Race schools and hire tracks need a tilt-rotor FPV racing quadcopter: a small, camera-piloted craft whose rotors tilt in flight, so that a learner's picture stays level while it speeds up. They fly it all day over dry, dusty grass and concrete and hit gates with it. They mend it themselves between heats, so broken parts must be quick to reach and cheap to replace.

We expect to sell 1,000 a year, ready to fly but without a battery. Customers already own the rest:
- 3S packs of up to 110 × 39 × 26 mm and 135 g, with XT60 plugs, changed without tools
- 2.4 GHz transmitters
- 5.8 GHz goggles, on a band limited to 25 mW
- Micro-USB set-up leads with a 10.6 × 8.5 mm moulding

The maker is a mid-sized firm in the radio-control trade. It has machining, sheet-metal, moulding, printing and composites shops, and regular suppliers of castings, pressings, finishes, electronics and standard parts.

| Need | Target or limit |
|---|---|
| Class | 250 (mm between opposite rotor axes, nominal) |
| Mass without pack | 470 g, within 5 % |
| Supply and burst power | 11.1 V, about 700 W |
| Full thrust | at least 3 × take-off weight |
| Footprint, propellers turning | at most 350 × 350 mm |
| Rotor tilt | at least 40° forward, 10° back |
| Level to 40° | at most 0.15 s |
| Pack stays in place | 20 g stop, nose first or flat landing |
| Motor change at the trackside | 10 minutes, hand tools |
| Works cost | €190 |

# The design

**How much disc fits round the body**

Take-off mass is 470 + 135 = 605 g, or 5.9 N. Three times that is 17.8 N, so each rotor must give 4.5 N. I choose 2204 outrunners of 2300 rpm/V with three-bladed propellers 127 mm across. I estimate 5 N each at 16,100 rpm and 16 A, still to be tested. Four of them draw 4 × 16 × 11.1 = 710 W.

The propeller takes 0.019 N m at hover and 0.064 N m at full throttle. The motor is rated for 0.048 N m, with 0.077 N m at peak, so full throttle is for dashes only.

A six-inch propeller would turn more slowly for the same thrust. With the same 3.5 mm sideways between blade tip and canopy, though, its axes would stand 104 mm out and the craft would be 361 mm wide. That breaks the footprint. With the smaller propeller I set the rotors 174 mm apart lengthwise and 182.5 mm across, which is 252 mm on the diagonal.

**A pack that slides in under a turning tube**

Each pair of rotors sits on one cross tube that turns in the body. A flat sandwich frame would need separate bearing blocks for these tubes. Two upright plates, 42 mm apart inside, stand square to them and hold the bearings directly. Both plates are the same part. Decks span them with tabs in slots, and six standoffs tie them together.

The pack lies on the floor and goes in from the tail. The rear tube therefore has to pass above it: its axis is at 49.5 mm, and the pack's top is at 33.25 mm. The bay is 27.35 mm high, falling to 26.65 mm under the lead tie and strap, with 1.5 mm free on each side. The pack stops on a silicone buffer round the middle standoff, and a hook-and-loop strap closes the mouth by hand.

The front tube sits at 29.5 mm, in the falling nose. At the rear tube's height, its bearing seat would leave only about 3 mm of plate below the brow. The low tube has a price. Standing on the ground, the front blades touch at about 40° of tilt, so the controller allows only 35° when disarmed or below hover throttle. At hover throttle and 35° the lift is only 0.82 of the weight, so the craft still stands. The controller therefore holds the limit until the upward thrust, reckoned from throttle, tilt and pack voltage, has stood above 1.2 times the weight for 0.5 s. By then the craft has risen about 0.5 × 0.2 × 9.81 × 0.5² = 0.25 m, and the blades need less than 0.01 m. Disarming, or a second at idle, brings the limit back. The reckoning is still to be tested. At 35° the blades stand under 6 mm up, in the grass, so the ground limit has to come down.

**One servo for four rotors**

A second servo would do away with the linkage between the tubes, but it adds 31 g, and my estimate of 480 g leaves under 14 g of the mass band. It could also fall out of step with the first. I use one metal-gear mini servo between the tubes, with a two-pin horn and a rod to a lever on each tube. All radii are 14.5 mm, so the ratio is 1:1. Travel is −15° to +45°. The levers stand nearly square to their rods at mid travel and at worst 36° off, so there is no dead point.

Each rotor axis crosses its tube's axis, so thrust puts no moment on the servo. Every millimetre of offset would cost 4 × 5 N × 1 mm = 0.02 N m, against a rated 0.13 N m. What remains is inertia, air drag, wire drag and the gyroscopic moments of rotors at unequal speeds. I allow 0.25 N m for these, an estimate to be tested. That is above the servo's rating, so it can give it only for moments; it stalls at 0.38 N m.

If one rod takes the whole stall torque at the worst angle, it carries 0.38 / (0.0145 × 0.80) = 33 N. A 2 mm stainless rod over 90 mm buckles at about 180 N.

Each tube runs in two shielded 15 × 21 × 4 flanged bearings. With one motor at full thrust and the other idle, the nearer bearing carries 5 × 113.5 / 44.4 = 13 N, which is little beside a static rating of several hundred newtons. A lever and a collar bear on the inner rings and leave 0.1 mm of end play. Dowels set every hub's angle, and pinch screws carry the load.

**Wires that turn with the arm**

Phase wires along the outside of the arm would lie open to gates and grass, close under the blades, so they run in the bore and leave through a rubber-edged slot between the plates, with a slack loop. The tube's size follows from the motor plug, an MR30 of 11.5 × 5.3 mm that lies in the tube's end. A 13 mm bore takes it; a 10 mm bore would not. The slot is a quarter turn from the thrust, where it costs about 1 % of the bending section.

The deck above the pack is itself the power board. Four 20 A speed controllers are taped on top, and every wire is soldered or plugged in on top, so the pack's ceiling stays flat but for the tie and strap. The three-way 5 V leads use JST PH and ZH plugs, the pack-voltage leads four-way JST GH and the flight controller's harness ten-way JST GH, so that no 5 V plug fits an 11 V socket. The flight controller sits on rubber posts ahead of the pack, with its USB socket facing a 13 × 9 mm window. Above the set-up lead's moulding that leaves under 0.2 mm, within the board's tolerance, so the window must be taller.

A short on an unfused motor rail can end in a fire, so the red battery lead feeds the deck through an 80 A fuse, soldered on top. Four motors at their peak draw 4 × 19 = 76 A, so it should not open in flight. I estimate 35 mΩ for pack and leads, so a dead short draws 11.1 / 0.035 = 320 A, four times the rating. A worn pack gives less, and the fuse is still to be tested with one.

A drained pack can burn too, and the speed controllers never cut on low voltage. A buzzer (not in the model yet), the lamps and the pilot's picture warn first. A dash at full throttle alone pulls the voltage down by 64 × 0.035 = 2.2 V, so the flight controller adds back the sag, which it reckons from the throttle. Below 9.9 V so corrected, or 3.3 V a cell, it turns the rotors upright and caps the throttle at hover, where the sag is only about 0.3 V. If the pack still reads low after 2 s, it holds the lift just under the weight, so that the craft sinks while the pilot steers. The buzzer sounds until the pack is unplugged. The correction is still to be tested, also with a worn pack, and the rate of sinking is to be set by test.

**Cheap laminate, and what it costs in stiffness**

Carbon would be the stiff choice for plates and tubes. The cost aim and the customers' repair bills decide against it for the frame, and I take phenolic laminate, 1.5 mm thick, for sides and plain decks. It does not conduct, so it is safe beside the power board. Only the arms are carbon: 2 mm for the motor plates and a 1 mm wall for the tubes. Routing suits 1,000 craft a year, because a changed hole costs no tool. In return every inside corner needs at least 0.8 mm radius, and bearing seats are glued because a routed hole is too loose for a press fit.

For the arms, phenolic would be strong enough. Thrust bends a tube with 5 N × 69 mm = 345 N mm, about 2.5 MPa. It would not be stiff enough. At about 7 GPa, the tube alone would give 34 N/mm at each rotor axis under both thrusts, and some 40 g sits there. That would resonate near 147 Hz, or 8,800 rpm, and lower once the motor plate's bending is counted; hover is at 8,700 rpm. Resonance is the design's largest risk and the first thing to test. Phenolic fails here on paper, so tubes and motor plates are carbon, at their price. Carbon conducts, but the nearer tube lies 7.5 mm behind the power board, and the phenolic sides part the two. The wires cross the slot's edge on rubber, and their soldered joints in the bore need heat-shrink sleeve, not drawn yet. At about 60 GPa the tube alone gives some 430 Hz, or 26,000 rpm. The plate's bending lowers this too, and how near to full throttle's 16,100 rpm has still to be worked out. In hover, too, the three blades pass the arm 3 × 8,700 = 26,100 times a minute. That is a weaker push than imbalance, but it falls on or near the same frequency, so the plate's thickness has to part the two, and the carbon arms are still to be tested, up to full throttle.

Standoffs and propeller nuts are turned from 6061, and clamps, levers and horn are milled from it. The canopy is moulded in PC-ABS, 1.2 mm thick. A formed sheet would be cheaper to tool, but the chin hooks under the nose and would lock it on its former. The propellers are moulded in glass-filled nylon in two hands. Their nuts have matching thread hands, so that all tighten in use.

**Back in the air between heats**

The left plate is built up first: bearings, standoffs, servo, then the decks, each kept in its slots by dabs of soft silicone. The tubes and rods go in while the frame is open. The right plate then slides down the tubes, and the tabs are guided into it one deck after another. The standoffs are 41.9 mm long, so its screws nip the 42 mm decks. Camera, motor pods, canopy, video antenna and propellers follow.

To change a motor, the owner takes off the propeller, undoes four M2 screws under the clamp, pulls the plug from the tube's end and undoes four M3 screws. Opening the frame takes longer, because both right-hand pods and clamps must come off first. Decks bonded hard into the left plate would make a crack there a workshop repair. The silicone only keeps them upright until the right plate is on and the frame screws nip them, and a knife run round the tabs from outside frees it. Either side can so be changed between heats, with its new bearings already glued in, and the new one goes on dry. For the left one, the left-hand pods and clamps come off, and the four outer servo screws as well, and the servo's plug is drawn out through the plate.

**Against the brief**

- Class: met, 252 mm.
- Mass: estimated at 480 g, of which the fuse is 2 g and carbon in place of phenolic arms 4 g, inside the band; to be weighed, as under 14 g is spare.
- Supply and power: 710 W at 11.1 V, as asked. The 64 A behind it is above the XT60's 60 A, and 16 A a motor is above the MR30's 15 A, so it is for seconds only.
- Thrust: 4 × 5 / 6.0 = 3.3 times the estimated weight of 480 + 135 = 615 g, at 11.1 V under load. The 2.2 V sag takes an 11.1 V pack below 3, so motor and propeller must be rematched; to be tested.
- Footprint: met, about 305 × 309 mm at the worst tilt.
- Tilt: met in flight from hover throttle up, once take-off is sensed, 45° forward and 15° back. Otherwise it is held to 35° forward, which has to come down.
- Tilt time: 40° takes 0.09 s at the servo's unloaded speed; to be tested under load. At 0.25 N m throughout it would be 0.093 / (1 − 0.25 / 0.38) = 0.27 s, a miss: a stronger servo is needed unless the load works out lower.
- Pack at 20 g: it pushes with 0.135 × 196 = 26.5 N. That puts 86 MPa in the standoff's waist nose first, and about 13 MPa in the floor on landing. Both are low beside some 275 MPa yield and 100 MPa laminate strength, but tabs and strap are still to be tested.
- Motor change: to be timed.
- Radio: 2.4 GHz receiver, its protocol to be agreed with the buyer; 25 mW video transmitter, its radiated power to be measured.
- Cost: not costed. Phenolic laminate, a single servo, one drawing for both sides and routed decks serve it. Carbon arms and the fuse raise it.

Other weak spots remain. Gate strikes can be far harder than 20 g, and phenolic is brittle, so the buyer has to name a strike to design the sides for. The battery plug and its two leads lie ahead of the fuse, so a short between them is not cut off; they need a tough sleeve, not modelled yet. A blown fuse has to be unsoldered, which is a workshop repair, not one between heats, so it has to become a plug-in fuse. Motors and servo are unsealed, hence dry weather only; their life in dust is to be tested. The pack's tail overhangs the floor by 22 mm. The silicone carries next to nothing, so the decks are held only by their slots and the nip of the frame screws. Their hold is to be tested, also with either plate off, and the change of a plate timed.

design.py (build123d, millimetres) builds the pieces and their assembly, and ends with product, the parts list, where each made piece names the folder of its shop programs. Its other words: bodies: what moves as one, the first standing still; joins: how the copies of a body hold; joints: a tree, each at 0 in the pose drawn; loops: pins that close a linkage; cables: drawn only; order: each copy with the way it comes from, and how far; show: about six seconds of the product at work; yearly: how many are made in a year; spec: the ratings, loads, sizes and flows of such a product; drives: what moves each axis; tools: tool points with their payload; balances: it walks, flies, swims or balances. Part 1 of 3:

FILE: design.py
"""Tilt-rotor FPV racing quadcopter, 250 class. x forward, y to the left, z up."""
import functools
import math

from build123d import *


# Axes, as (x, z)
FRONT_AXIS, REAR_AXIS = (87, 29.5), (-87, 49.5)
SERVO_AXIS = (0, 53.5)
ROTOR_Y = 182.5 / 2
TILT_RANGE = [-15, 45]  # forward is positive
GROUND_TILT = 35  # the controller's limit when disarmed, under hover throttle and until take-off: standing, the front blades reach the floor at 40

PLATE_T = 1.5
INNER_Y = 21  # half the gap between the plates
OUTER_Y = INNER_Y + PLATE_T
TAIL_X, TAIL_TOP, TAIL_BOTTOM = -107, 69.7, 33.3
BROW = (80, 64.5)  # where the long arc of the back meets the arc of the brow
NOSE_CENTRE, NOSE_R = (127.5, 31.5), 18
BROW_SLOPE, CHIN_SLOPE = 24, 13
KEEL_Z = 4.5
STERN = [(-83.5, TAIL_BOTTOM), (-59, KEEL_Z)]  # ends of the slanted edge under the tail
STERN_R, CORNER_R = 12, 3
FEET_X, FOOT_SOLE, FOOT_ROOT = (-41, 82), 8, 15
STANDOFFS = [(-102.5, 64.5), (-102.5, 37.3), (FEET_X[0], 3.3), (FEET_X[1], 3.3), (35, 19.3), (19.5, 52.5)]
STANDOFF_HOLE = 2.7
WINDOW_CENTRE, WINDOW = (-8, SERVO_AXIS[1]), (33, 16.5)
USB_WINDOW_CENTRE, USB_WINDOW = (65, 18), (13, 9)
CUT_R = 0.8  # least inside corner that the router leaves
LOUVRE_W, LOUVRE_H, LOUVRE_LEAN, LOUVRE_PITCH, LOUVRE_R = 4, 7.6, 4.2, 10, 1.1
LOUVRE_ROWS = [(-58, 14, 12), (-68.5, 25.8, 13), (60, 28.2, 2), (-28.5, 37.7, 2), (11, 37.7, 2)]  # first x, z, count
# Four triangles round a cross: for the side pair, then the upright pair, the apex, the base and half its length
SMALL_CROSS, LARGE_CROSS = ((2, 8.2, 4.2), (1.5, 5.5, 5.2)), ((3.6, 11.5, 5.6), (4, 9.3, 7.2))
SMALL_CROSSES = [(-55, 57.3), (-66.3, 43.7), (-43.7, 43.7)]
LARGE_CROSSES = [(35.5, 50), (63.5, 50)]  # the front shelf's slot takes the last one's upper triangle
SIDE_ANTENNA_HOLE, GROMMET_HOLE = (103.5, 20.5), 5
VENTS = {
    5.5: [(0, 68.5), (34, 65.3), (44.5, 64.5), (55.7, 63.2), (67.5, 61.7), (79.5, 60), (90, 57.8), (99, 53.3), (104.3, 44.7), (114, 43.5),
          (124, 39.5), (107, 32.7), (117, 32.7), (113.5, 24), (124, 26), (79, 12.3), (89.3, 9.5), (99.5, 12), (109.5, 15.5)],
    3.5: [(-43, 62.3), (-37, 62.3), (-31, 62.3), (-40, 57.8), (-34, 57.8), (106.3, 53.5)],
    2.5: [(-55, 38.5), (-19, 69.5), (19, 65.5), (110.2, 52.2), (113.8, 51), (120.7, 48), (128.5, 44.7), (136, 41), (115.5, 16.5), (123.5, 18.5), (131.5, 21.3)],
}
TIE_SLOT_CENTRE, TIE_SLOT = (-10.5, 67.5), (8, 2.4)
CAMERA_PIVOT, CAMERA_TRAVEL = (136, 32.5), 6
ARC_SLOTS = [(REAR_AXIS, -52, 55), (FRONT_AXIS, -28, 22)]  # centre, from and to, in degrees forward of upright
ARC_SLOT_W = 2.6

# Decks: their tabs sit in round-ended slots of the side plates, which the frame screws nip on them. Dabs of silicone keep them in the left plate until then
SLOT_PLAY, BOARD_SLOT_PLAY, SLOT_OVER = 0.2, 0.3, 1.3  # how much wider a slot is than its tab (boards vary by a tenth of their thickness), and how much longer
SLOT_CHAMFER = 0.4  # on one face: inside the right plate, which goes on last, it leads the tabs in; outside the left one it takes the silicone
BOARD_T = 1.6
FLOOR_Z, FLOOR_X, FLOOR_TABS, FLOOR_TAB = 6.5, (-56, 78), (-49, 13, 71.5), 7
FLOOR_WINDOW = (22, 18)  # under the flight controller
DECK_Z, DECK_X, DECK_TABS, DECK_TAB = 35.5, (-72, 62), (-52, 0.5, 53), 10
SHELF_Z, SHELF_X, SHELF_TABS, SHELF_TAB = 53.5, (-75.5, -31), (-70, -36.7), 6
BRIDGE_CENTRE, BRIDGE_L, BRIDGE_TAB = (-39.5, 70.3), 20, 14  # carries the canopy's pad
RAMP_CENTRE, RAMP_SLOPE, RAMP_X, RAMP_TAB = (63, 55.3), 10, (-9, 13), 10  # the front shelf
TAIL_BOARD_CENTRE, TAIL_BOARD_H, TAIL_BOARD_TAB = (-103.5, 51), 18, 8
FLOOR_TOP, DECK_TOP, SHELF_TOP = FLOOR_Z + PLATE_T / 2, DECK_Z + BOARD_T / 2, SHELF_Z + PLATE_T / 2

# Standoffs
STANDOFF_D, STANDOFF_WAIST, STANDOFF_END, STANDOFF_TAPER = 4.5, 3.2, 8, 1.5
STANDOFF_SCREW, STANDOFF_CORE, STANDOFF_THREAD, STANDOFF_DRILLED = 2.5, 2.05, 5.5, 6.5  # M2.5 and its depths
STANDOFF_CHAMFER = 0.2
DECK_NIP = 0.1  # the standoffs are so much shorter than the decks are wide, so that the frame screws clamp the decks
STANDOFF_L = 2 * INNER_Y - DECK_NIP

# Arms. Bearings F6702ZZ, 15 x 21 x 4, flange 23 x 0.8
TUBE_D, TUBE_BORE, TUBE_L = 15, 13, 152.5
TUBE_PLAY = 0.04  # the tube is ground so much under its bearings and clamps
TUBE_CHAMFER = 0.4  # leads it into bearings and clamps
WIRE_SLOT, WIRE_SLOT_ANGLES = (15, 5), (-90, 90)  # for the phase wires; it faces the speed controllers
# A dowel ISO 2338 2.5 x 4 clocks and places each clamp, lever and collar on its tube; the pinch screws carry the load
DOWEL_D, DOWEL_L, DOWEL_PRESS, DOWEL_PLAY = 2.5, 4, 0.02, 0.05  # tight in the aluminium, free in the tube
HUB_DOWEL_Y, END_PLAY = 17, 0.1  # the arm's play between its bearings
DOWEL_SEAT, DOWEL_HOLE = DOWEL_D - DOWEL_PRESS, DOWEL_D + DOWEL_PLAY
GUARD_T, GUARD_LIP = 0.5, 1  # the strip that covers the slot's edge
BEARING_D, BEARING_W, FLANGE_D, FLANGE_T, INNER_RING_D = 21, 4, 23, 0.8, 16.8
BEARING_SEAT = BEARING_D + 0.05  # room for retaining compound: a routed hole is too loose a size for a press fit
CLAMP_L, CLAMP_D, CLAMP_BASE, CLAMP_W = 12.5, 17.4, 5.5, 26
CLAMP_EARS = (8, 4)  # heights of the slit ear and of the plain one
CLAMP_SCREWS = (21.6, 7.5)  # pitch across and along the tube
CLAMP_SLIT_AT, SLIT_W = 4, 0.5
SCALLOP_D, SCALLOP_DEPTH, CLAMP_FILLET = 5, 1.2, 2.6
CLAMP_Y = (TUBE_L - CLAMP_L) / 2
MOUNT_T, MOUNT_R, MOUNT_WAIST, MOUNT_LOBE_R = 2, 14, 23.6, 2.7
MOUNT_FORK = 16  # the plate forks round the clamp's ring
MOUNT_BUMP_W, MOUNT_BUMP_R, MOUNT_BUMPS, MOUNT_OPENING = 3, 15.8, 5, 7
M2_CLEAR, M3_CLEAR, PINCH_HOLE = 2.2, 3.2, 2.4

# Tilt linkage: two parallelograms from one horn
CRANK_R, CRANK_ANGLES = 14.5, (3, -24)  # front and rear, forward of upright
CRANK_T, CRANK_TIP_R = 4, 2.8
ROD_Y, BALL_W, BALL_D = -10, 4.8, 4.8
LINK_D, LINK_W, LINK_SHANK, LINK_REACH, LINK_THREAD = 6.2, 2.8, 3.8, 14, 9
ROD_D, ROD_L, ROD_THREAD = 2, 74, 10
HUB_D, HUB_STEP, HUB_FILLET, BORE_CHAMFER = 19, 0.5, 2.6, 0.3
LUG_W, LUG_END, PINCH_AT = 8, 14.3, 11.8
HUB_FACE_Y = INNER_Y - FLANGE_T - END_PLAY / 2
HUB_DOWEL_BACK = HUB_FACE_Y - HUB_DOWEL_Y
LEVER_W, COLLAR_W = HUB_FACE_Y + ROD_Y - BALL_W / 2, 6
HORN_HUB_D, HORN_WASHER = 10, (2.7, 8, 0.8)  # ISO 7093 M2.5: it reaches past the spline, onto the horn
SPLINE_TEETH, SPLINE_D, SPLINE_ROOT, SPLINE_PLAY = 25, 5.9, 5.4, 0.02  # the 25-tooth servo spline

# Mini servo; heights from the underside of its ears
SERVO_CASE, SERVO_DOWN, SERVO_UP = (32.5, 16), 19, 12.5
SERVO_EARS, SERVO_EAR_T, SERVO_HOLES = 45, 2, (39, 8)
SERVO_POST_L = 10
SERVO_Y = INNER_Y - SERVO_POST_L
SERVO_SEAT = SERVO_Y - ROD_Y - BALL_W / 2 - CRANK_T  # the shoulder that the horn sits on

# Motor 2204; heights from its mounting face. Mounting holes M3 at 16 and 19
MOTOR_D, MOTOR_FOOT_D, MOTOR_FOOT_H = 27.5, 24, 3
MOTOR_HOLES = [(8, 45), (9.5, 135), (8, 225), (9.5, 315)]  # radius, angle
BAND_Z, BELL_RIM_Z, SEAT_Z = (6, 10.3), 14.3, 18
STATOR_D, STATOR_Z, STATOR_BORE = 22, (6.5, 10.5), 9
RING_BORE, MAGNET_T = 25.7, 1.4
MOTOR_LEAD_Z, MOTOR_BEARING_Z = 2.2, (2, 8.7)
SHAFT_D, STUD_D, STUD_L, SEAT_D, SEAT_T = 3, 5, 11.5, 9, 1

# Propeller 5040 and its nut, M5
PROP_HUB_D, PROP_HUB_H, PROP_BORE, PROP_MID, HUB_DRAFT = 13, 6.5, 5.1, 2.7, 1.5
BLADE_EDGE = 0.7  # thick enough to fill
BLADE = [  # radius, leading edge, trailing edge, pitch angle, thickness
    (4.5, 3.8, 3.8, 26, 2.2), (10, 4.9, 4.9, 27, 2.1), (18, 6.6, 6.8, 26, 1.9), (28, 7.8, 8.2, 23, 1.7), (40, 7.7, 7.9, 19, 1.5),
    (50, 6.7, 6.7, 16, 1.4), (57, 5.7, 5.6, 14, 1.3), (60.5, 4.9, 5, 13, 1.2), (62.2, 4.1, 4.5, 13, 1.2), (63.2, 2.7, 3.5, 13, 1.2)]
NUT_D, NUT_H, NUT_SKIRT, NUT_STEP, NUT_TIP = 10, 11.2, 1.4, 0.4, (1.4, 10.4)
NUT_CORE, NUT_THREAD, NUT_DRILLED, NUT_CROSS_Z, NUT_CROSS_D = 4.2, 5.8, 7, 8.6, 1.5
# Front right, front left, rear right, rear left: axis, side, hand (1 turns anticlockwise from above), where a blade points
ROTORS = [(FRONT_AXIS, -1, 1, 3), (FRONT_AXIS, 1, -1, 9), (REAR_AXIS, -1, -1, 108), (REAR_AXIS, 1, 1, 115)]

# Canopy: one section swept along the side plates' edge
CANOPY_WALL = 1.2
CANOPY_CROWN, CANOPY_SKIRT, CANOPY_FLARE = 4, 2.5, 12
CANOPY_CORNER, CANOPY_CORNER_R = (22, -0.45), 2
CANOPY_TAIL, CANOPY_NOTCH, CANOPY_CHIN = -96, -84, 119
LENS_Z, SNOUT_X, SNOUT_R, SNOUT_BLEND = NOSE_CENTRE[1], (138, 151.5), (15.5, 10), 6
ANTENNA_X, ANTENNA_HOLE, WHIP_HOLE = -64, 13, 4.5
CANOPY_PULL = 9.3  # it leaves its mould, and the frame, along this slope
CANOPY_TIP, CANOPY_SLIDE = 2.5, 40  # tipped so far about its chin it peels off its pad; slid so far it lifts clear of the nose
CANOPY_PAD = (16, 12.7, 5.7)  # half-inch mushroom-head fastener, as mated
WHIP_AT, WHIP_PAD = (53.5, 16), (14, 9, 3)  # the top antenna's x and y; a pad under the skin holds it

# Electronics
FC_CENTRE_X, FC_SIZE, FC_HOLES = 58, 38, 30.5
FC_POST_D, FC_POST_L, FC_POST_THREAD = 7, 8, 3  # rubber mounts keep the rotors' shake from the gyro
FC_TOP = FLOOR_TOP + FC_POST_L + BOARD_T
FC_USB = (USB_WINDOW_CENTRE[0] - FC_CENTRE_X, -17.2, 0)  # in the middle of its window, which passes a Micro-B overmould of 10.6 x 8.5
FC_HARNESS, FC_RADIO = (14, 0, 90), (3, 13, 180)
ESC_SIZE, ESC_X, ESC_Y, TAPE_T = (25, 12, 5), (45.5, -49.5), 13.5, 1
# The deck is the pack's ceiling: its wires are soldered to pads on top, and nothing sharp or live stands out below
ESC_PADS_X, ESC_PAD_PITCH, ESC_PAD, ESC_SIGNAL_PAD = (25.5, -30.5), 6.4, (4.8, 4), (3, 1.2)
BATTERY_PADS, BATTERY_PAD = [(-51, -3.6), (-51, 3.6)], (14, 5)
BATTERY_LEAD_D, POWER_WIRE_D = 3.5, 1.8  # silicone wire, 14 and 20 AWG
FUSE_AT, FUSE_SIZE = (-36, 0), (12, 10, 6)  # between the red lead's pad and the deck's plane
LEAD_TIE_X, LEAD_TIE, LEAD_TIE_HEAD, LEAD_TIE_SLOT = -62, (1.8, 0.8), (3.2, 3.2, 2.8), (3.6, 1.8)  # takes the pull off the battery leads' solder
LINER_X, LINER_W, LINER_T = (-60, 35), 40, 0.1  # keeps the pack from scuffing the deck's solder mask
DECK_SERVO, DECK_LAMPS, DECK_HARNESS = (-22, -13.5, 90), (-12.5, -13.5, 90), (49, 0, 0)
DECK_VIDEO = [(-3, -13.5, 90), (32, 0, 90)]  # transmitter, camera
# No 5 V plug fits a socket that carries the pack's voltage. The servo's is small enough to pass the left plate's triangle
LEAD_SOCKET, SERVO_SOCKET = (10, 5, 6.6), (8, 4.2, 5)  # JST PH and JST ZH, 3-way, 5 V
VIDEO_SOCKET, HARNESS_SOCKET = (8.25, 4.3, 4.2), (15.75, 4.3, 4.2)  # JST GH, 4-way for the pack's voltage, and 10-way
PLUG_OUT, PLUG_GRIP = 2, 0.04
MR30, MR30_PITCH, MR30_BODY, MR30_MATED, MR30_WALL = (11.5, 5.3), 3.5, 5.5, 6, 0.7  # each motor's plug and socket
MR30_Y = 58  # they lie in the tube's end
UFL_D, UFL_H, UFL_AT = 2, 1.25, [(-8, 5), (8, -5)]  # the receiver's two U.FL sockets
LAMP_PITCH, LAMP_SIZE = (8, 7), (5, 5, 1.6)
TAIL_LEAD_Y, TAIL_HEADER_Y, HEADER_PITCH, HEADER_HOLE = 13, 16.5, 2.54, 1
VTX_SIZE, RECEIVER_SIZE = (28, 18, 6), (20, 16, 4.5)
SMA_D, SMA_PITCH, SMA_HOLE, SMA_L, SMA_AF = 6.35, 0.706, 6.5, 11, 8  # SMA, 1/4-36
CAMERA_BODY, CAMERA_SCREWS = (26, 22, 11), 20
LENS_D, LENS_FRONT, LENS_HOLDER, LENS_THREAD = 14, 150.5, 9, 6
BRACKET_T, BRACKET_R, BRACKET_X, BRACKET_H, BRACKET_HOLE, CLINCH_HOLE = 1, 1, 126, 20, 14.5, 4.2
BRACKET_EAR_H, BRACKET_EAR_END, BRACKET_ROOT = 12, 5, 4
BRACKET_REACH, BRACKET_RISE = CAMERA_PIVOT[0] - BRACKET_X, CAMERA_PIVOT[1] - LENS_Z
# The bay takes a 3S pack of 110 x 39 x 26 from the tail: it is 42 x 27.35 clear, 26.65 under the deck's tie and strap.
# The pack stops on a buffer round the middle standoff, and a strap closes the bay's mouth behind it
PACK = (110, 39, 26)
BUFFER_D, BUFFER_L = 6, 22
STRAP_W, STRAP_T, STRAP_SLOT, STRAP_BAR = 16, 0.8, (2, 17), 3

# Antennas and battery plug
ANTENNA_PLUG_Z, ANTENNA_SLEEVE_Z, ANTENNA_NECK_Z, ANTENNA_TOP = (58, 66), 91.5, 111, 139.5
ANTENNA_SLEEVE_D, ANTENNA_STEM_D, ANTENNA_NECK_D, ANTENNA_D = 5.7, 3.6, 8, 41.5
ANTENNA_BOOT_D = 10.5  # the sleeve is moulded over the SMA nut, and is the grip that turns it
WHIP_D, WHIP_SEAT, GROMMET_BORE = 3.2, 3.3, 3  # the pad leaves room for glue; the rubber grips the sleeve
XT60_SIZE, XT60_END, XT60_LEAN = (8.1, 15.7, 16), (-74.5, 4), 25

UP = (Align.CENTER, Align.CENTER, Align.MIN)
DOWN = (Align.CENTER, Align.CENTER, Align.MAX)


def lean(centre, radius, angle):
    """The point at that radius from centre, so many degrees forward of upright."""
    return centre[0] + radius * math.sin(math.radians(angle)), centre[1] + radius * math.cos(math.radians(angle))


def at_corners(sketch, points):
    return [v for v in sketch.vertices() if any(math.dist((v.X, v.Y), p) < 0.01 for p in points)]


# ---------------------------------------------------------------- frame

NOSE_TOP, NOSE_BOTTOM = lean(NOSE_CENTRE, NOSE_R, BROW_SLOPE), lean(NOSE_CENTRE, NOSE_R, 180 - CHIN_SLOPE)


def chin_point(x):
    return x, NOSE_BOTTOM[1] - (NOSE_BOTTOM[0] - x) * math.tan(math.radians(CHIN_SLOPE))


def back_line(chin_x):
    """The edge that the canopy covers: from the chin round the nose to the tail."""
    with BuildLine(mode=Mode.PRIVATE) as line:
        Line(chin_point(chin_x), NOSE_BOTTOM)
        nose = ThreePointArc(NOSE_BOTTOM, lean(NOSE_CENTRE, NOSE_R, 90), NOSE_TOP)
        brow = TangentArc(NOSE_TOP, BROW, tangent=nose % 1)
        TangentArc(BROW, (TAIL_X, TAIL_TOP), tangent=brow % 1)
    return line.wire()


def plate_outline():
    keel_end = NOSE_BOTTOM[0] - (NOSE_BOTTOM[1] - KEEL_Z) / math.tan(math.radians(CHIN_SLOPE))
    feet = [(x + dx / 2, z) for x in FEET_X for dx, z in ((-FOOT_ROOT, KEEL_Z), (-FOOT_SOLE, 0), (FOOT_SOLE, 0), (FOOT_ROOT, KEEL_Z))]
    feet[-1] = (keel_end, KEEL_Z)
    tail = [(TAIL_X, TAIL_TOP), (TAIL_X, TAIL_BOTTOM)]
    back = back_line(keel_end)
    with BuildSketch(mode=Mode.PRIVATE) as outline:
        with BuildLine():
            add(back)
            Polyline(*tail, *STERN, *feet)
        make_face()
        fillet(at_corners(outline, STERN), STERN_R)
        fillet(at_corners(outline, tail + feet), CORNER_R)
    return outline.sketch


def rounded_polygon(points, radius):
    with BuildSketch(mode=Mode.PRIVATE) as shape:
        with BuildLine():
            Polyline(*points, close=True)
        make_face()
        fillet(shape.vertices(), radius)
    return shape.sketch


def cross_triangles(centre, sizes):
    """Front, rear, lower and upper triangle of one cross."""
    x, z = centre
    side, upright = sizes
    return ([[(x + s * side[0], z), (x + s * side[1], z - s * side[2]), (x + s * side[1], z + s * side[2])] for s in (1, -1)]
            + [[(x, z + s * upright[0]), (x + s * upright[2], z + s * upright[1]), (x - s * upright[2], z + s * upright[1])] for s in (-1, 1)])


PLATE_SLOT_W, BOARD_SLOT_W = PLATE_T + SLOT_PLAY, BOARD_T + BOARD_SLOT_PLAY
TAB_SLOTS = [  # centre, length of the tab, width, angle
    *[((x, FLOOR_Z), FLOOR_TAB, PLATE_SLOT_W, 0) for x in FLOOR_TABS], *[((x, SHELF_Z), SHELF_TAB, PLATE_SLOT_W, 0) for x in SHELF_TABS],
    (BRIDGE_CENTRE, BRIDGE_TAB, PLATE_SLOT_W, 0), (RAMP_CENTRE, RAMP_TAB, PLATE_SLOT_W, -RAMP_SLOPE),
    *[((x, DECK_Z), DECK_TAB, BOARD_SLOT_W, 0) for x in DECK_TABS], (TAIL_BOARD_CENTRE, TAIL_BOARD_TAB, BOARD_SLOT_W, 90)]
SERVO_SCREWS = [(WINDOW_CENTRE[0] + i * SERVO_HOLES[0] / 2, WINDOW_CENTRE[1] + k * SERVO_HOLES[1] / 2) for i in (-1, 1) for k in (-1, 1)]


def make_side_plate():
    outline = plate_outline()
    low, high = (LOUVRE_LEAN / 2, -LOUVRE_H / 2), (-LOUVRE_LEAN / 2, LOUVRE_H / 2)
    louvre = rounded_polygon([(x + s * LOUVRE_W / 2, z) for (x, z), s in ((low, -1), (low, 1), (high, 1), (high, -1))], LOUVRE_R)
    corners = [t for c in SMALL_CROSSES for t in cross_triangles(c, SMALL_CROSS)] + [t for c in LARGE_CROSSES for t in cross_triangles(c, LARGE_CROSS)][:-1]
    triangles = [rounded_polygon(t, CUT_R) for t in corners]
    arcs = [Edge.make_three_point_arc(*[lean(centre, CRANK_R, a) for a in (start, (start + end) / 2, end)]) for centre, start, end in ARC_SLOTS]
    with BuildPart() as plate:
        extrude(outline, amount=PLATE_T, dir=(0, 0, 1))
        with BuildSketch():  # seats, windows and slots
            with Locations(FRONT_AXIS, REAR_AXIS):
                Circle(BEARING_SEAT / 2)
            for arc in arcs:
                SlotArc(arc, ARC_SLOT_W)
            for centre, size in ((WINDOW_CENTRE, WINDOW), (USB_WINDOW_CENTRE, USB_WINDOW)):
                with Locations(centre):
                    RectangleRounded(*size, CUT_R)
            for centre, tab, width, angle in TAB_SLOTS:
                with Locations(centre):
                    SlotOverall(tab + SLOT_OVER, width, rotation=angle)
            with Locations(TIE_SLOT_CENTRE):
                SlotOverall(*TIE_SLOT)
            with Locations((CAMERA_PIVOT[0] - CAMERA_TRAVEL / 2, CAMERA_PIVOT[1])):
                SlotCenterToCenter(CAMERA_TRAVEL, STANDOFF_HOLE)
        with BuildSketch():  # louvres and crosses
            with Locations(*[(x + k * LOUVRE_PITCH, z) for x, z, count in LOUVRE_ROWS for k in range(count)]):
                add(louvre)
            add(triangles)
        with BuildSketch():  # round holes
            for d, centres in (*VENTS.items(), (STANDOFF_HOLE, STANDOFFS), (M2_CLEAR, SERVO_SCREWS), (GROMMET_HOLE, [SIDE_ANTENNA_HOLE])):
                with Locations(*centres):
                    Circle(d / 2)
        extrude(amount=PLATE_T, dir=(0, 0, 1), mode=Mode.SUBTRACT)
        mouths = plate.faces().sort_by(Axis.Z)[0].inner_wires()
        chamfer([edge for (x, z), *_ in TAB_SLOTS for edge in mouths.sort_by_distance((x, z, 0))[0].edges()], SLOT_CHAMFER)
    return plate.part


def deck_outline(ends, tabs, tab):
    """A plate that spans the body, with tabs on both sides and a relief at each tab's root."""
    with BuildSketch(mode=Mode.PRIVATE) as deck:
        with Locations((sum(ends) / 2, 0)):
            RectangleRounded(ends[1] - ends[0], 2 * INNER_Y, CUT_R)
        with Locations(*[(x, 0) for x in tabs]):
            RectangleRounded(tab, 2 * OUTER_Y, 0.4)  # the rounded corners lead the tab in
            with GridLocations(tab + 2 * CUT_R, 2 * INNER_Y, 2, 2):
                Circle(CUT_R, mode=Mode.SUBTRACT)
    return deck.sketch


FC_SCREWS = [(i * FC_HOLES / 2, k * FC_HOLES / 2) for i in (-1, 1) for k in (-1, 1)]


def make_floor():
    outline = deck_outline(FLOOR_X, FLOOR_TABS, FLOOR_TAB)
    with BuildPart() as floor:
        with BuildSketch():
            add(outline)
            with Locations((FC_CENTRE_X, 0)):
                RectangleRounded(*FLOOR_WINDOW, CORNER_R, mode=Mode.SUBTRACT)
            with Locations(*[(FC_CENTRE_X + x, y) for x, y in FC_SCREWS]):
                Circle(M3_CLEAR / 2, mode=Mode.SUBTRACT)
        extrude(amount=PLATE_T)
    return floor.part


def make_rear_shelf():
    outline = deck_outline(SHELF_X, SHELF_TABS, SHELF_TAB)
    with BuildPart() as shelf:
        with BuildSketch():
            add(outline)
            with Locations((ANTENNA_X, 0)):
                Circle(SMA_HOLE / 2, mode=Mode.SUBTRACT)
            with Locations((sum(SHELF_TABS) / 2 + 4, 0)), GridLocations(0, 8, 1, 3):
                SlotOverall(16, 4, mode=Mode.SUBTRACT)  # air for the transmitter
        extrude(amount=PLATE_T)
    return shelf.part


def make_front_shelf():
    outline = deck_outline(RAMP_X, [0], RAMP_TAB)
    with BuildPart() as shelf:
        extrude(outline, amount=PLATE_T)
    return shelf.part


def make_top_bridge():
    outline = deck_outline((-BRIDGE_L / 2, BRIDGE_L / 2), [0], BRIDGE_TAB)
    with BuildPart() as bridge:
        extrude(outline, amount=PLATE_T)
    return bridge.part


def make_standoff():
    length, r, waist = STANDOFF_L, STANDOFF_D / 2, STANDOFF_WAIST / 2
    screw_r, core = STANDOFF_SCREW / 2, STANDOFF_CORE / 2
    half = [(0, STANDOFF_DRILLED + 0.6 * core), (core, STANDOFF_DRILLED), (core, STANDOFF_THREAD), (screw_r, STANDOFF_THREAD), (screw_r, 0),
            (r - STANDOFF_CHAMFER, 0), (r, STANDOFF_CHAMFER), (r, STANDOFF_END), (waist, STANDOFF_END + STANDOFF_TAPER)]
    with BuildPart() as standoff:
        with BuildSketch(Plane.XZ):
            Polygon(*half, *[(x, length - z) for x, z in reversed(half)], align=None)
        revolve(axis=Axis.Z)
    return standoff.part


def make_camera_bracket():
    """A U of sheet: the web carries the camera, the ears take the screws that slide in the side plates.."""
    reach, rise, root = BRACKET_REACH, BRACKET_RISE, BRACKET_ROOT
    with BuildPart() as bracket:
        with BuildSketch(Plane.XZ) as section:
            Rectangle(2 * INNER_Y, reach + BRACKET_EAR_END, align=(Align.CENTER, Align.MIN))
            fillet(section.vertices().group_by(Axis.Y)[0], BRACKET_R + BRACKET_T)
            with Locations((0, BRACKET_T)):
                RectangleRounded(2 * (INNER_Y - BRACKET_T), 3 * reach, BRACKET_R, align=(Align.CENTER, Align.MIN), mode=Mode.SUBTRACT)
        extrude(amount=BRACKET_H / 2, both=True)
        with BuildSketch(Plane.YZ):
            low, high, top = rise - BRACKET_EAR_H / 2, rise + BRACKET_EAR_H / 2, reach + BRACKET_EAR_END
            Polygon((-BRACKET_H / 2, 0), (BRACKET_H / 2, 0), (BRACKET_H / 2, root), (high, top), (low, top), (-BRACKET_H / 2, root), align=None)
            with Locations((rise, reach)):
                Circle(CLINCH_HOLE / 2, mode=Mode.SUBTRACT)
        extrude(amount=INNER_Y, both=True, mode=Mode.INTERSECT)
        Hole(BRACKET_HOLE / 2)
        with GridLocations(CAMERA_SCREWS, 0, 2, 1):
            Hole(M2_CLEAR / 2)
    return bracket.part


# ---------------------------------------------------------------- canopy

CROWN_SWING = 2 * math.degrees(math.atan((CANOPY_CROWN - CANOPY_CORNER_R - CANOPY_CORNER[1]) / CANOPY_CORNER[0]))  # the crown's slope where it meets the corner
CROWN_R = CANOPY_CORNER[0] / math.sin(math.radians(CROWN_SWING)) + CANOPY_CORNER_R


def canopy_section(inset, depth):
    """The canopy's outer section less inset, filled, down to depth under the plates' edge."""
    angles = (CROWN_SWING, (CROWN_SWING + 90 - CANOPY_FLARE) / 2, 90 - CANOPY_FLARE)
    shoulder, corner, hip = (lean(CANOPY_CORNER, CANOPY_CORNER_R - inset, a) for a in angles)
    rim = (hip[0] + (hip[1] + depth) * math.tan(math.radians(CANOPY_FLARE)), -depth)
    with BuildSketch(mode=Mode.PRIVATE) as section:
        with BuildLine():
            ThreePointArc(shoulder, (0, CANOPY_CROWN - inset), (-shoulder[0], shoulder[1]))
            for s in (1, -1):
                ThreePointArc(*[(s * y, n) for y, n in (shoulder, corner, hip)])
            Polyline(hip, rim, (-rim[0], rim[1]), (-hip[0], hip[1]))
        make_face()
    return section.face()


@functools.cache
def canopy_body(inset, depth, chin_x):
    """The filled section swept from the chin to the tail, with the snout round the lens."""
    path = back_line(chin_x).rotate(Axis.X, 90)
    slope = math.radians(CHIN_SLOPE)
    start = Plane((chin_x, 0, chin_point(chin_x)[1]), x_dir=(0, -1, 0), z_dir=(math.cos(slope), 0, math.sin(slope)))
    section = start * canopy_section(inset, depth)
    taper = (SNOUT_R[0] - SNOUT_R[1]) / (SNOUT_X[1] - SNOUT_X[0])
    thin, past = inset * math.hypot(1, taper), inset
    with BuildPart(mode=Mode.PRIVATE) as snout:
        with Locations(Plane((SNOUT_X[0], 0, LENS_Z), x_dir=(0, 0, -1), z_dir=(1, 0, 0))):
            Cone(SNOUT_R[0] - thin, SNOUT_R[1] - thin - past * taper, SNOUT_X[1] - SNOUT_X[0] + past, align=UP)
        with Locations((NOSE_CENTRE[0], 0, NOSE_CENTRE[1])):
            Cylinder(NOSE_R - 1, 2 * OUTER_Y, rotation=(90, 0, 0), mode=Mode.SUBTRACT)
    with BuildPart(mode=Mode.PRIVATE) as body:
        sweep(section, path)
        add(snout.part)
        fillet(body.edges(Select.NEW).filter_by(GeomType.BSPLINE), SNOUT_BLEND + inset)
    return body.part


def canopy_tail_cut():
    """All that lies behind the tail's vee."""
    edge = INNER_Y + 2
    with BuildPart(mode=Mode.PRIVATE) as cut:
        with BuildSketch(Plane.XY.offset(TAIL_TOP - 10)):
            Polygon((CANOPY_NOTCH, 0), (CANOPY_TAIL, edge), (CANOPY_TAIL, 30), (TAIL_X - 10, 30), (TAIL_X - 10, -30), (CANOPY_TAIL, -30), (CANOPY_TAIL, -edge), align=None)
        extrude(amount=25)
    return cut.part


@functools.cache
def canopy_shell():
    """The canopy as it leaves the mould. A formed sheet could not leave its tool past the chin: moulded."""
    outside, room, tail = canopy_body(0, CANOPY_SKIRT, CANOPY_CHIN), canopy_body(CANOPY_WALL, CANOPY_SKIRT + 1, CANOPY_CHIN - 2), canopy_tail_cut()
    with BuildPart(mode=Mode.PRIVATE) as shell:
        add(outside)
        add([room, tail], mode=Mode.SUBTRACT)
    return shell.part


def under_skin(x, y):
    """The place on the inside of the canopy's back, with z pointing out through it."""
    back, inner = back_line(CANOPY_CHIN).edges().sort_by(SortBy.LENGTH)[-1], CROWN_R - CANOPY_WALL
    pitch, roll = (math.degrees(math.asin(v)) for v in ((x - back.arc_center.X) / back.radius, y / inner))
    return Pos(back.arc_center.X, 0, back.arc_center.Y) * Rot(0, pitch, 0) * Pos(0, 0, back.radius + CANOPY_CROWN - CROWN_R) * Rot(-roll, 0, 0) * Pos(0, 0, inner)


WHIP_FOOT = under_skin(*WHIP_AT)


def make_canopy():
    shell = canopy_shell()
    with BuildPart() as canopy:
        add(shell)
        with Locations((ANTENNA_X, 0, TAIL_TOP)):
            Cylinder(ANTENNA_HOLE / 2, 15, align=UP, mode=Mode.SUBTRACT)
        with Locations(WHIP_FOOT):
            Cylinder(WHIP_HOLE / 2, 4 * CANOPY_WALL, mode=Mode.SUBTRACT)
    return canopy.part


def make_canopy_pad():
    """Two flat fastener strips on foam adhesive, pressed together between bridge and canopy."""
    with BuildPart() as pad:
        Box(*CANOPY_PAD, align=UP)
    return pad.part


def make_antenna_pad():
    with BuildPart() as pad:  # the top antenna is glued into it, and so comes off with the canopy
        with BuildSketch():
            RectangleRounded(*WHIP_PAD[:2], CORNER_R)
            Circle(WHIP_SEAT / 2, mode=Mode.SUBTRACT)
        extrude(amount=WHIP_PAD[2])
    return pad.part


# ---------------------------------------------------------------- arms and linkage

# The dowels stand square to the levers' arms. Turned end for end the front tube is the rear one, so that each hole serves one arm's lever and the other's collar
HUB_DOWEL_ANGLES = (CRANK_ANGLES[0] + 90, -CRANK_ANGLES[1] - 90)  # right and left on the front tube, forward of upright
TUBE_DOWELS = [Pos(side * HUB_DOWEL_Y) * Rot(a - WIRE_SLOT_ANGLES[0], 0, 0) for side, a in zip((-1, 1), HUB_DOWEL_ANGLES)]


def make_arm_tube():
    with BuildPart() as tube:
        with BuildSketch(Plane.YZ):
            Circle((TUBE_D - TUBE_PLAY) / 2)
            Circle(TUBE_BORE / 2, mode=Mode.SUBTRACT)
        extrude(amount=TUBE_L / 2, both=True)
        chamfer(tube.edges().filter_by(GeomType.CIRCLE).group_by(SortBy.RADIUS)[-1], TUBE_CHAMFER)
        with BuildSketch():
            SlotOverall(*WIRE_SLOT)
        extrude(amount=TUBE_D, mode=Mode.SUBTRACT)
        with BuildSketch(Plane.XZ):  # each clamp's dowel runs along a notch in the underside, and stops at its end
            with GridLocations(TUBE_L, 0, 2, 1):
                SlotCenterToCenter(CLAMP_L, DOWEL_HOLE)
        extrude(amount=-TUBE_D, mode=Mode.SUBTRACT)
        with Locations(*TUBE_DOWELS):
            Cylinder(DOWEL_HOLE / 2, TUBE_D, align=UP, mode=Mode.SUBTRACT)
    return tube.part


def clamp_profile():
    r, half = CLAMP_D / 2, CLAMP_W / 2
    with BuildSketch(mode=Mode.PRIVATE) as profile:
        Circle(r)
        with Locations((0, -CLAMP_BASE)):
            Rectangle(half, CLAMP_EARS[0], align=(Align.MIN, Align.MIN))
            Rectangle(half, CLAMP_EARS[1], align=(Align.MAX, Align.MIN))
        roots = [(s * math.sqrt(r * r - (h - CLAMP_BASE) ** 2), h - CLAMP_BASE) for s, ear in zip((1, -1), CLAMP_EARS) for h in (0, ear)]
        fillet(at_corners(profile, roots), CLAMP_FILLET)
        fillet(profile.vertices().filter_by(lambda v: abs(v.X) > half - 0.01), 0.5)
    return profile.sketch


def make_motor_clamp():
    profile = clamp_profile()
    base = Plane.XZ.offset(CLAMP_BASE)
    with BuildPart() as clamp:
        with BuildSketch(Plane.XY.offset(-CLAMP_L / 2)):
            add(profile)
            Circle(TUBE_D / 2, mode=Mode.SUBTRACT)
        extrude(amount=CLAMP_L)
        chamfer(clamp.edges().filter_by(GeomType.CIRCLE).filter_by(lambda e: abs(e.radius - TUBE_D / 2) < 0.01), BORE_CHAMFER)
        with BuildSketch(base):
            with GridLocations(*CLAMP_SCREWS, 2, 2):
                Circle(1)  # M2
            with GridLocations(CLAMP_W + SCALLOP_D - 2 * SCALLOP_DEPTH, 0, 2, 1):
                Circle(SCALLOP_D / 2)
        extrude(amount=-CLAMP_D, mode=Mode.SUBTRACT)
        with BuildSketch(base):
            with Locations((CLAMP_SCREWS[0] / 2, 0)), GridLocations(0, CLAMP_SCREWS[1], 1, 2):
                Circle(PINCH_HOLE / 2)  # the pinch screws pass freely as far as the slit
        extrude(amount=-CLAMP_SLIT_AT, mode=Mode.SUBTRACT)
        with BuildSketch(Plane.XZ):
            Circle(DOWEL_SEAT / 2)
        extrude(amount=CLAMP_D, mode=Mode.SUBTRACT)
        with Locations((0, CLAMP_SLIT_AT - CLAMP_BASE)):
            Box(CLAMP_W, SLIT_W, 2 * CLAMP_L, align=(Align.MIN, Align.CENTER, Align.CENTER), mode=Mode.SUBTRACT)
    return clamp.part


MOUNT_SCREWS = [(i * CLAMP_SCREWS[0] / 2, CLAMP_Y - ROTOR_Y + k * CLAMP_SCREWS[1] / 2) for i in (-1, 1) for k in (-1, 1)]
MOTOR_SCREWS = [lean((0, 0), r, a) for r, a in MOTOR_HOLES]


def make_motor_plate():
    with BuildPart() as plate:
        with BuildSketch() as plan:
            Circle(MOUNT_R)
            with PolarLocations(MOUNT_R - 1, MOUNT_BUMPS, 0, 180, endpoint=True):
                RectangleRounded(2 * (MOUNT_BUMP_R - MOUNT_R + 1), MOUNT_BUMP_W, 0.5)
            with Locations((0, MOUNT_SCREWS[0][1])):
                Rectangle(MOUNT_WAIST, -MOUNT_SCREWS[0][1], align=(Align.CENTER, Align.MIN))
                Rectangle(CLAMP_SCREWS[0], 2 * MOUNT_LOBE_R)
            with Locations(*MOUNT_SCREWS):
                Circle(MOUNT_LOBE_R)
            fillet(plan.vertices().filter_by(lambda v: abs(abs(v.X) - MOUNT_WAIST / 2) < 0.01 and -10 < v.Y < -5), 8)
            fillet(plan.vertices().filter_by(lambda v: abs(abs(v.X) - MOUNT_WAIST / 2) < 0.01 and v.Y < -12), 1.2)
            fillet(plan.vertices().filter_by(lambda v: abs(math.hypot(v.X, v.Y) - MOUNT_R) < 0.01 and v.Y > -3), CUT_R)
            with Locations((0, CLAMP_Y - ROTOR_Y + CLAMP_L / 2 + 1)):
                RectangleRounded(MOUNT_FORK, 2 * CLAMP_L, 1, align=(Align.CENTER, Align.MAX), mode=Mode.SUBTRACT)
            for d, centres in ((M2_CLEAR, MOUNT_SCREWS), (M3_CLEAR, MOTOR_SCREWS), (MOUNT_OPENING, [(0, 0)])):
                with Locations(*centres):
                    Circle(d / 2, mode=Mode.SUBTRACT)
        extrude(amount=MOUNT_T)
    return plate.part


def hub_profile(with_arm):
    """A ring with its pinch lug and, for a lever, its arm."""
    with BuildSketch(mode=Mode.PRIVATE) as profile:
        Circle(HUB_D / 2)
        Rectangle(LUG_W, LUG_END, align=(Align.CENTER, Align.MAX))
        if with_arm:
            with Locations((0, CRANK_R / 2)):
                SlotCenterToCenter(CRANK_R, 2 * CRANK_TIP_R, rotation=90)
        fillet(profile.vertices().filter_by(lambda v: abs(math.hypot(v.X, v.Y) - HUB_D / 2) < 0.01 and abs(v.X) < LUG_W), HUB_FILLET)
        fillet(profile.vertices().group_by(Axis.Y)[0], 0.5)
    return profile.sketch


def pinch_hub(width, with_arm):
    ring, crank = hub_profile(False), hub_profile(with_arm)
    with BuildPart() as hub:
        extrude(ring, amount=width - HUB_STEP)
        extrude(crank, amount=CRANK_T)
        Cylinder(INNER_RING_D / 2, width, align=UP)  # bears on the inner ring alone
        Hole(TUBE_D / 2)
        chamfer(hub.edges().filter_by(GeomType.CIRCLE).filter_by(lambda e: abs(e.radius - TUBE_D / 2) < 0.01), BORE_CHAMFER)
        if with_arm:
            with Locations((0, CRANK_R)):
                Hole(1)  # M2, for the ball
        with Locations(Location((0, -PINCH_AT, (width - HUB_STEP) / 2), (0, 90, 0))):
            Cylinder(1, 2 * LUG_W, mode=Mode.SUBTRACT)  # M2
            Cylinder(PINCH_HOLE / 2, LUG_W, align=UP, mode=Mode.SUBTRACT)
        with Locations(Location((0, 0, width - HUB_DOWEL_BACK), (0, 90, 0))):
            Cylinder(DOWEL_SEAT / 2, HUB_D, align=UP, mode=Mode.SUBTRACT)
        Box(SLIT_W, 2 * LUG_END, 3 * width, align=(Align.CENTER, Align.MAX, Align.CENTER), mode=Mode.SUBTRACT)
    return hub.part


def make_tilt_lever():
    return pinch_hub(LEVER_W, True)


def make_collar():
    return pinch_hub(COLLAR_W, False)


def spline_points(play=0.0):
    return [lean((0, 0), (SPLINE_ROOT if k % 2 else SPLINE_D) / 2 + play, -180 * k / SPLINE_TEETH) for k in range(2 * SPLINE_TEETH)]


HORN_PINS = [lean((0, 0), CRANK_R, a) for a in CRANK_ANGLES]


def horn_profile():
    """A fan from the hub to the two ball bosses."""
    skew = math.degrees(math.asin((HORN_HUB_D / 2 - CRANK_TIP_R) / CRANK_R))
    front, rear, middle = CRANK_ANGLES[0] + 90 - skew, CRANK_ANGLES[1] - 90 + skew, sum(CRANK_ANGLES) / 2
    rims = [((0, 0), HORN_HUB_D / 2, front, rear + 360), (HORN_PINS[1], CRANK_TIP_R, rear, middle), (HORN_PINS[0], CRANK_TIP_R, middle, front)]
    with BuildSketch(mode=Mode.PRIVATE) as profile:
        with BuildLine():
            arcs = [ThreePointArc(*[lean(centre, r, a) for a in (start, (start + end) / 2, end)]) for centre, r, start, end in rims]
            for before, after in zip(arcs, arcs[1:] + arcs[:1]):
                Line(before @ 1, after @ 0)
        make_face()
    return profile.sketch


def make_servo_horn():
    profile = horn_profile()
    with BuildPart() as horn:
        with BuildSketch():
            add(profile)
            Polygon(*spline_points(SPLINE_PLAY), align=None, mode=Mode.SUBTRACT)
            with Locations(*HORN_PINS):
                Circle(1, mode=Mode.SUBTRACT)  # M2, for the balls
        extrude(amount=CRANK_T)
    return horn.part


def make_link_rod():
    with BuildPart() as rod:  # M2 at both ends; how far it is screwed in sets each link's length
        Cylinder(ROD_D / 2, ROD_L, rotation=(0, 90, 0))
    return rod.part


# ---------------------------------------------------------------- propellers

def blade_edges(station, hand):
    """Middle of the leading and of the trailing edge of a blade along +x, as (y, z)."""
    _, lead, trail, angle, _ = station
    return [(hand * y, PROP_MID + y * math.tan(math.radians(angle))) for y in (lead, -trail)]


@functools.cache
def propeller(hand):
    r, bore, top, slope = PROP_HUB_D / 2, PROP_BORE / 2, PROP_HUB_H, math.tan(math.radians(HUB_DRAFT))
    shoulder = r - slope * (top - 0.5 - PROP_MID)
    hub = [(bore + 0.3, 0), (r - slope * PROP_MID, 0), (r, PROP_MID), (shoulder, top - 0.5), (shoulder - 0.5, top), (bore + 0.3, top), (bore, top - 0.3), (bore, 0.3)]
    with BuildPart(mode=Mode.PRIVATE) as blade:
        for station in BLADE:
            (ly, lz), (ty, tz) = blade_edges(station, hand)
            crest = (ly + 0.42 * (ty - ly), lz + 0.42 * (tz - lz) + station[4] - BLADE_EDGE / 2)
            with BuildSketch(Plane.YZ.offset(station[0])):
                with BuildLine():
                    back = Spline((ly, lz + BLADE_EDGE / 2), crest, (ty, tz + BLADE_EDGE / 2))
                    Polyline(back @ 1, (ty, tz - BLADE_EDGE / 2), (ly, lz - BLADE_EDGE / 2), back @ 0)
                make_face()
        loft()
    with BuildPart(mode=Mode.PRIVATE) as prop:
        with BuildSketch(Plane.XZ.rotated((0, 0, 60))):
            Polygon(*hub, align=None)
        revolve(axis=Axis.Z)
        with PolarLocations(0, 3):
            add(blade.part)
    return prop.part


def make_propeller_ccw():
    return propeller(1)


def make_propeller_cw():
    return propeller(-1)


def nut_profile():
    """The cone's outline as (radius, height), from its base to its tip."""
    with BuildLine(mode=Mode.PRIVATE) as line:
        rim = Polyline((NUT_D / 2, 0), (NUT_D / 2, NUT_SKIRT), (NUT_D / 2 - NUT_STEP, NUT_SKIRT + NUT_STEP))
        TangentArc(rim @ 1, NUT_TIP, tangent=(-0.18, 1))
        TangentArc((0, NUT_H), NUT_TIP, tangent=(1, 0))
    return line.edges()

def make_cone_nut():
    outline = nut_profile()
    with BuildPart() as nut:
        with BuildSketch(Plane.XZ):
            with BuildLine():
                add(outline)
                Polyline((0, NUT_H), (0, NUT_DRILLED), (NUT_CORE / 2, NUT_DRILLED), (NUT_CORE / 2, NUT_THREAD), (STUD_D / 2, NUT_THREAD), (STUD_D / 2, 0), (NUT_D / 2, 0))
            make_face()
        revolve(axis=Axis.Z)
        with Locations(Location((0, 0, NUT_CROSS_Z), (90, 0, 0))):
            Cylinder(NUT_CROSS_D / 2, NUT_D, mode=Mode.SUBTRACT)  # for a tommy bar
    return nut.part


# ---------------------------------------------------------------- circuit boards, bare

ESC_SIGNALS = [(x, side * ESC_Y) for x in ESC_PADS_X for side in (-1, 1)]
ESC_PADS = [(x, y + k * ESC_PAD_PITCH / 2) for x, y in ESC_SIGNALS for k in (-1, 1)]
LEAD_TIE_Y = BATTERY_PADS[1][1] + BATTERY_LEAD_D / 2
LAMPS = [(i * LAMP_PITCH[0] / 2, k * LAMP_PITCH[1]) for i in (1, -1) for k in (i, 0, -i)]


def make_power_deck():
    outline = deck_outline(DECK_X, DECK_TABS, DECK_TAB)
    with BuildPart() as deck:
        with BuildSketch():
            add(outline)
            with Locations((DECK_X[0] + STRAP_BAR + STRAP_SLOT[0] / 2, 0)):
                RectangleRounded(*STRAP_SLOT, CUT_R, mode=Mode.SUBTRACT)
            with Locations((LEAD_TIE_X, 0)), GridLocations(0, 2 * LEAD_TIE_Y + LEAD_TIE_SLOT[1], 1, 2):
                SlotOverall(*LEAD_TIE_SLOT, mode=Mode.SUBTRACT)
        extrude(amount=BOARD_T)
    return deck.part


def make_flight_controller():
    with BuildPart() as board:
        with BuildSketch():
            RectangleRounded(FC_SIZE, FC_SIZE, CORNER_R)
            with Locations(*FC_SCREWS):
                Circle(M3_CLEAR / 2, mode=Mode.SUBTRACT)
        extrude(amount=BOARD_T)
    return board.part


def make_tail_board():
    outline = deck_outline((-TAIL_BOARD_H / 2, TAIL_BOARD_H / 2), [0], TAIL_BOARD_TAB)
    with BuildPart() as board:
        with BuildSketch():
            add(outline)
            with Locations((0, TAIL_LEAD_Y), (0, TAIL_HEADER_Y)), GridLocations(HEADER_PITCH, 0, 3, 1):
                Circle(HEADER_HOLE / 2, mode=Mode.SUBTRACT)
        extrude(amount=BOARD_T)
    return board.part


# ---------------------------------------------------------------- bought: motor, servo, bearing, ball link

def revolved(*points):
    """A round part from its half section, as (radius, height)."""
    with BuildPart(mode=Mode.PRIVATE) as part:
        with BuildSketch(Plane.XZ):
            Polygon(*points, align=None)
        revolve(axis=Axis.Z)
    return part.part


def make_motor_base():
    rim, foot, post = MOTOR_D / 2, MOTOR_FOOT_D / 2, STATOR_BORE / 2
    low, high, floor = MOTOR_BEARING_Z[0] + 3, MOTOR_BEARING_Z[1], MOTOR_FOOT_H + 1
    cup = revolved((4, 0), (foot, 0), (foot, MOTOR_FOOT_H - 0.5), (rim - 0.2, BAND_Z[0] - 1.2), (rim - 0.2, BAND_Z[0] - 0.3), (rim - 1.2, BAND_Z[0] - 0.3),
                   (foot - 1, floor), (post + 0.5, floor), (post + 0.5, STATOR_Z[0]), (post, STATOR_Z[0]), (post, high + 3), (4, high + 3),
                   (4, high), (3, high), (3, low), (4, low))
    with BuildPart() as base:
        add(cup)
        with PolarLocations(MOTOR_FOOT_D / 2 + 1, 4):
            Cylinder(4.2, floor + 0.3, align=UP, mode=Mode.SUBTRACT)  # air and leads pass between the four feet
        with Locations(*MOTOR_SCREWS):
            Cylinder(1.5, MOTOR_FOOT_H + 0.5, align=UP, mode=Mode.SUBTRACT)
    return base.part


def make_motor_bearing():
    return revolved((SHAFT_D / 2 + 0.02, 0), (4, 0), (4, 3), (SHAFT_D / 2 + 0.02, 3))  # 3 x 8 x 3


def make_motor_stator():
    with BuildPart() as stator:  # twelve teeth
        with BuildSketch(Plane.XY.offset(STATOR_Z[0])):
            Circle(STATOR_D / 2)
            Circle(STATOR_D / 2 - 0.7, mode=Mode.SUBTRACT)
            with PolarLocations(STATOR_D / 2, 12, 15):
                Rectangle(3, 1, mode=Mode.SUBTRACT)
            with PolarLocations(8, 12):
                Rectangle(5.2, 1.4)
            Circle(6)
            Circle(STATOR_BORE / 2, mode=Mode.SUBTRACT)
        extrude(amount=STATOR_Z[1] - STATOR_Z[0])
    return stator.part


def make_motor_windings():
    stack = STATOR_Z[1] - STATOR_Z[0]
    with BuildPart(mode=Mode.PRIVATE) as coil:
        with BuildSketch(Plane((6.3, 0, sum(STATOR_Z) / 2), x_dir=(0, 1, 0), z_dir=(1, 0, 0))):
            RectangleRounded(3.2, stack + 3.6, 1.4)
            Rectangle(1.4, stack, mode=Mode.SUBTRACT)
        extrude(amount=3.7)
    with BuildPart() as windings:
        with Locations((0, 0, STATOR_Z[0] - 1.2)):
            Cylinder(6.8, 1, align=UP)  # the turns that pass from coil to coil
            Cylinder(5.4, 1, align=UP, mode=Mode.SUBTRACT)
        with PolarLocations(0, 12):
            add(coil.part)
    return windings.part


def make_motor_ring():
    with BuildPart() as ring:  # bright steel ring with fourteen magnets
        with BuildSketch(Plane.XY.offset(BAND_Z[0])):
            Circle(MOTOR_D / 2)
            Circle(RING_BORE / 2, mode=Mode.SUBTRACT)
        extrude(amount=BAND_Z[1] - BAND_Z[0])
        with BuildSketch(Plane.XY.offset(BAND_Z[0] + 0.5)):
            with PolarLocations((RING_BORE - MAGNET_T) / 2, 14):
                Rectangle(MAGNET_T, 4)
        extrude(amount=BAND_Z[1] - BAND_Z[0] - 0.5)
    return ring.part


def make_motor_bell():
    rim = MOTOR_D / 2
    cap = revolved((RING_BORE / 2, BAND_Z[1]), (rim, BAND_Z[1]), (rim, BELL_RIM_Z - 0.6), (rim - 0.6, BELL_RIM_Z), (rim - 1.6, BELL_RIM_Z), (5.5, BELL_RIM_Z + 1.5),
                   (SEAT_D / 2, SEAT_Z - SEAT_T), (SHAFT_D / 2, SEAT_Z - SEAT_T), (SHAFT_D / 2, MOTOR_BEARING_Z[1] + 3.2),
                   (2.5, MOTOR_BEARING_Z[1] + 3.2), (4.5, BELL_RIM_Z), (RING_BORE / 2, BELL_RIM_Z - 1.3))
    window = rounded_polygon([(5.8, -1.9), (11, -5.4), (12.3, 0), (11, 5.4), (5.8, 1.9)], 1.2)
    with BuildPart() as bell:
        add(cap)
        with BuildSketch(Plane.XY.offset(BELL_RIM_Z - 2)):
            with PolarLocations(0, 5):
                add(window)
        extrude(amount=5, mode=Mode.SUBTRACT)
    return bell.part


def make_motor_shaft():
    r, stud, top = SHAFT_D / 2, STUD_D / 2, SEAT_Z + STUD_L
    return revolved((0, 0.8), (2.4, 0.8), (2.4, 1.8), (r, 1.8), (r, SEAT_Z - SEAT_T), (SEAT_D / 2, SEAT_Z - SEAT_T), (SEAT_D / 2, SEAT_Z),
                    (stud, SEAT_Z), (stud, top - 0.5), (stud - 0.5, top), (0, top))


def make_servo_case():
    middle = (WINDOW_CENTRE[0] - SERVO_AXIS[0], 0)
    with BuildPart() as case:
        with BuildSketch(Plane.XY.offset(-SERVO_DOWN)):
            with Locations(middle):
                RectangleRounded(*SERVO_CASE, 1.2)
        extrude(amount=SERVO_DOWN + SERVO_UP)
        fillet(case.edges().group_by(Axis.Z)[0], 0.6)
        with BuildSketch(Plane.XY.offset(4.5 - SERVO_DOWN), Plane.XY.offset(SERVO_EAR_T + 2)):  # seams of floor and lid
            with Locations(middle):
                Rectangle(SERVO_CASE[0] + 1, SERVO_CASE[1] + 1)
                RectangleRounded(SERVO_CASE[0] - 0.4, SERVO_CASE[1] - 0.4, 1, mode=Mode.SUBTRACT)
        extrude(amount=0.25, mode=Mode.SUBTRACT)
        with BuildSketch():
            with Locations(middle):
                RectangleRounded(SERVO_EARS, SERVO_CASE[1] - 1, 1.2)
                with GridLocations(*SERVO_HOLES, 2, 2):
                    Circle(M2_CLEAR / 2, mode=Mode.SUBTRACT)
        extrude(amount=SERVO_EAR_T)
        with Locations((*middle, -SERVO_DOWN)), GridLocations(SERVO_CASE[0] - 5, SERVO_CASE[1] - 5, 2, 2):
            Cylinder(1.3, 1.2, mode=Mode.SUBTRACT)  # its four case screws
        Cylinder(6.5, SERVO_SEAT - 0.6, align=UP)
        with Locations((0, 0, SERVO_SEAT)):
            Hole(3.55, 4)
    return case.part


def make_servo_output():
    with BuildPart() as output:
        with Locations((0, 0, SERVO_SEAT)):
            Cylinder(3.5, 3.9, align=DOWN)
        with BuildSketch(Plane.XY.offset(SERVO_SEAT)):
            Polygon(*spline_points(), align=None)
        extrude(amount=CRANK_T - 0.3)
        with Locations((0, 0, SERVO_SEAT + CRANK_T)):
            Hole(1.25, 6.5)
    return output.part


def make_bearing_outer():
    r, shield = BEARING_D / 2, INNER_RING_D / 2 + 0.15
    return revolved((shield, 0.3), (r - 0.9, 0.3), (r - 0.9, 0), (FLANGE_D / 2, 0), (FLANGE_D / 2, FLANGE_T), (r, FLANGE_T), (r, BEARING_W - 0.3), (r - 0.3, BEARING_W),
                    (r - 0.9, BEARING_W), (r - 0.9, BEARING_W - 0.3), (shield, BEARING_W - 0.3))


def make_bearing_inner():
    r = TUBE_D / 2
    return revolved((r + 0.2, 0), (INNER_RING_D / 2, 0), (INNER_RING_D / 2, BEARING_W), (r + 0.2, BEARING_W), (r, BEARING_W - 0.2), (r, 0.2))


def make_link_socket():
    with BuildPart() as socket:
        Cylinder(LINK_D / 2, LINK_W)
        with BuildSketch(Plane.XY):
            Polygon((2, 0), (2, 1.2), (LINK_REACH - LINK_THREAD, LINK_SHANK / 2), (LINK_REACH, LINK_SHANK / 2), (LINK_REACH, ROD_D / 2),
                    (LINK_REACH - LINK_THREAD, ROD_D / 2), (LINK_REACH - LINK_THREAD, 0), align=None)
        revolve(axis=Axis.X)
        Sphere(BALL_D / 2 + 0.03, mode=Mode.SUBTRACT)
    return socket.part


def make_link_ball():
    with BuildPart() as ball:
        Sphere(BALL_D / 2)
        Cylinder(1.7, BALL_W)
        Hole(1.05)
    return ball.part


# ---------------------------------------------------------------- bought: radios, camera, plugs

def block(size, radius):
    """A sleeved board or a small case, standing on z = 0."""
    with BuildPart(mode=Mode.PRIVATE) as part:
        Box(*size, align=UP)
        fillet(part.edges().filter_by(Axis.X), radius)
    return part.part


def make_speed_controller():
    return block(ESC_SIZE, 1.5)


def make_battery_fuse():
    return block(FUSE_SIZE, 0.5)


def make_receiver():
    case = block(RECEIVER_SIZE, 1)
    with BuildPart() as receiver:
        add(case)
        with Locations(*[(x, y, RECEIVER_SIZE[2]) for x, y in UFL_AT]):
            Cylinder(UFL_D / 2, UFL_H, align=UP)
    return receiver.part


def make_coax_plug():
    with BuildPart() as plug:  # U.FL
        Cylinder(UFL_D / 2 + 0.4, UFL_H + 0.8, align=UP)
        with Locations((0, 0, 0.5)):
            Box(UFL_D + 1, 1.5, 1.5, align=(Align.MIN, Align.CENTER, Align.MIN))
        Cylinder((UFL_D - PLUG_GRIP) / 2, UFL_H, align=UP, mode=Mode.SUBTRACT)
    return plug.part


def make_foam_tape():
    with BuildPart() as tape:
        Box(18, 9, TAPE_T, align=UP)
    return tape.part
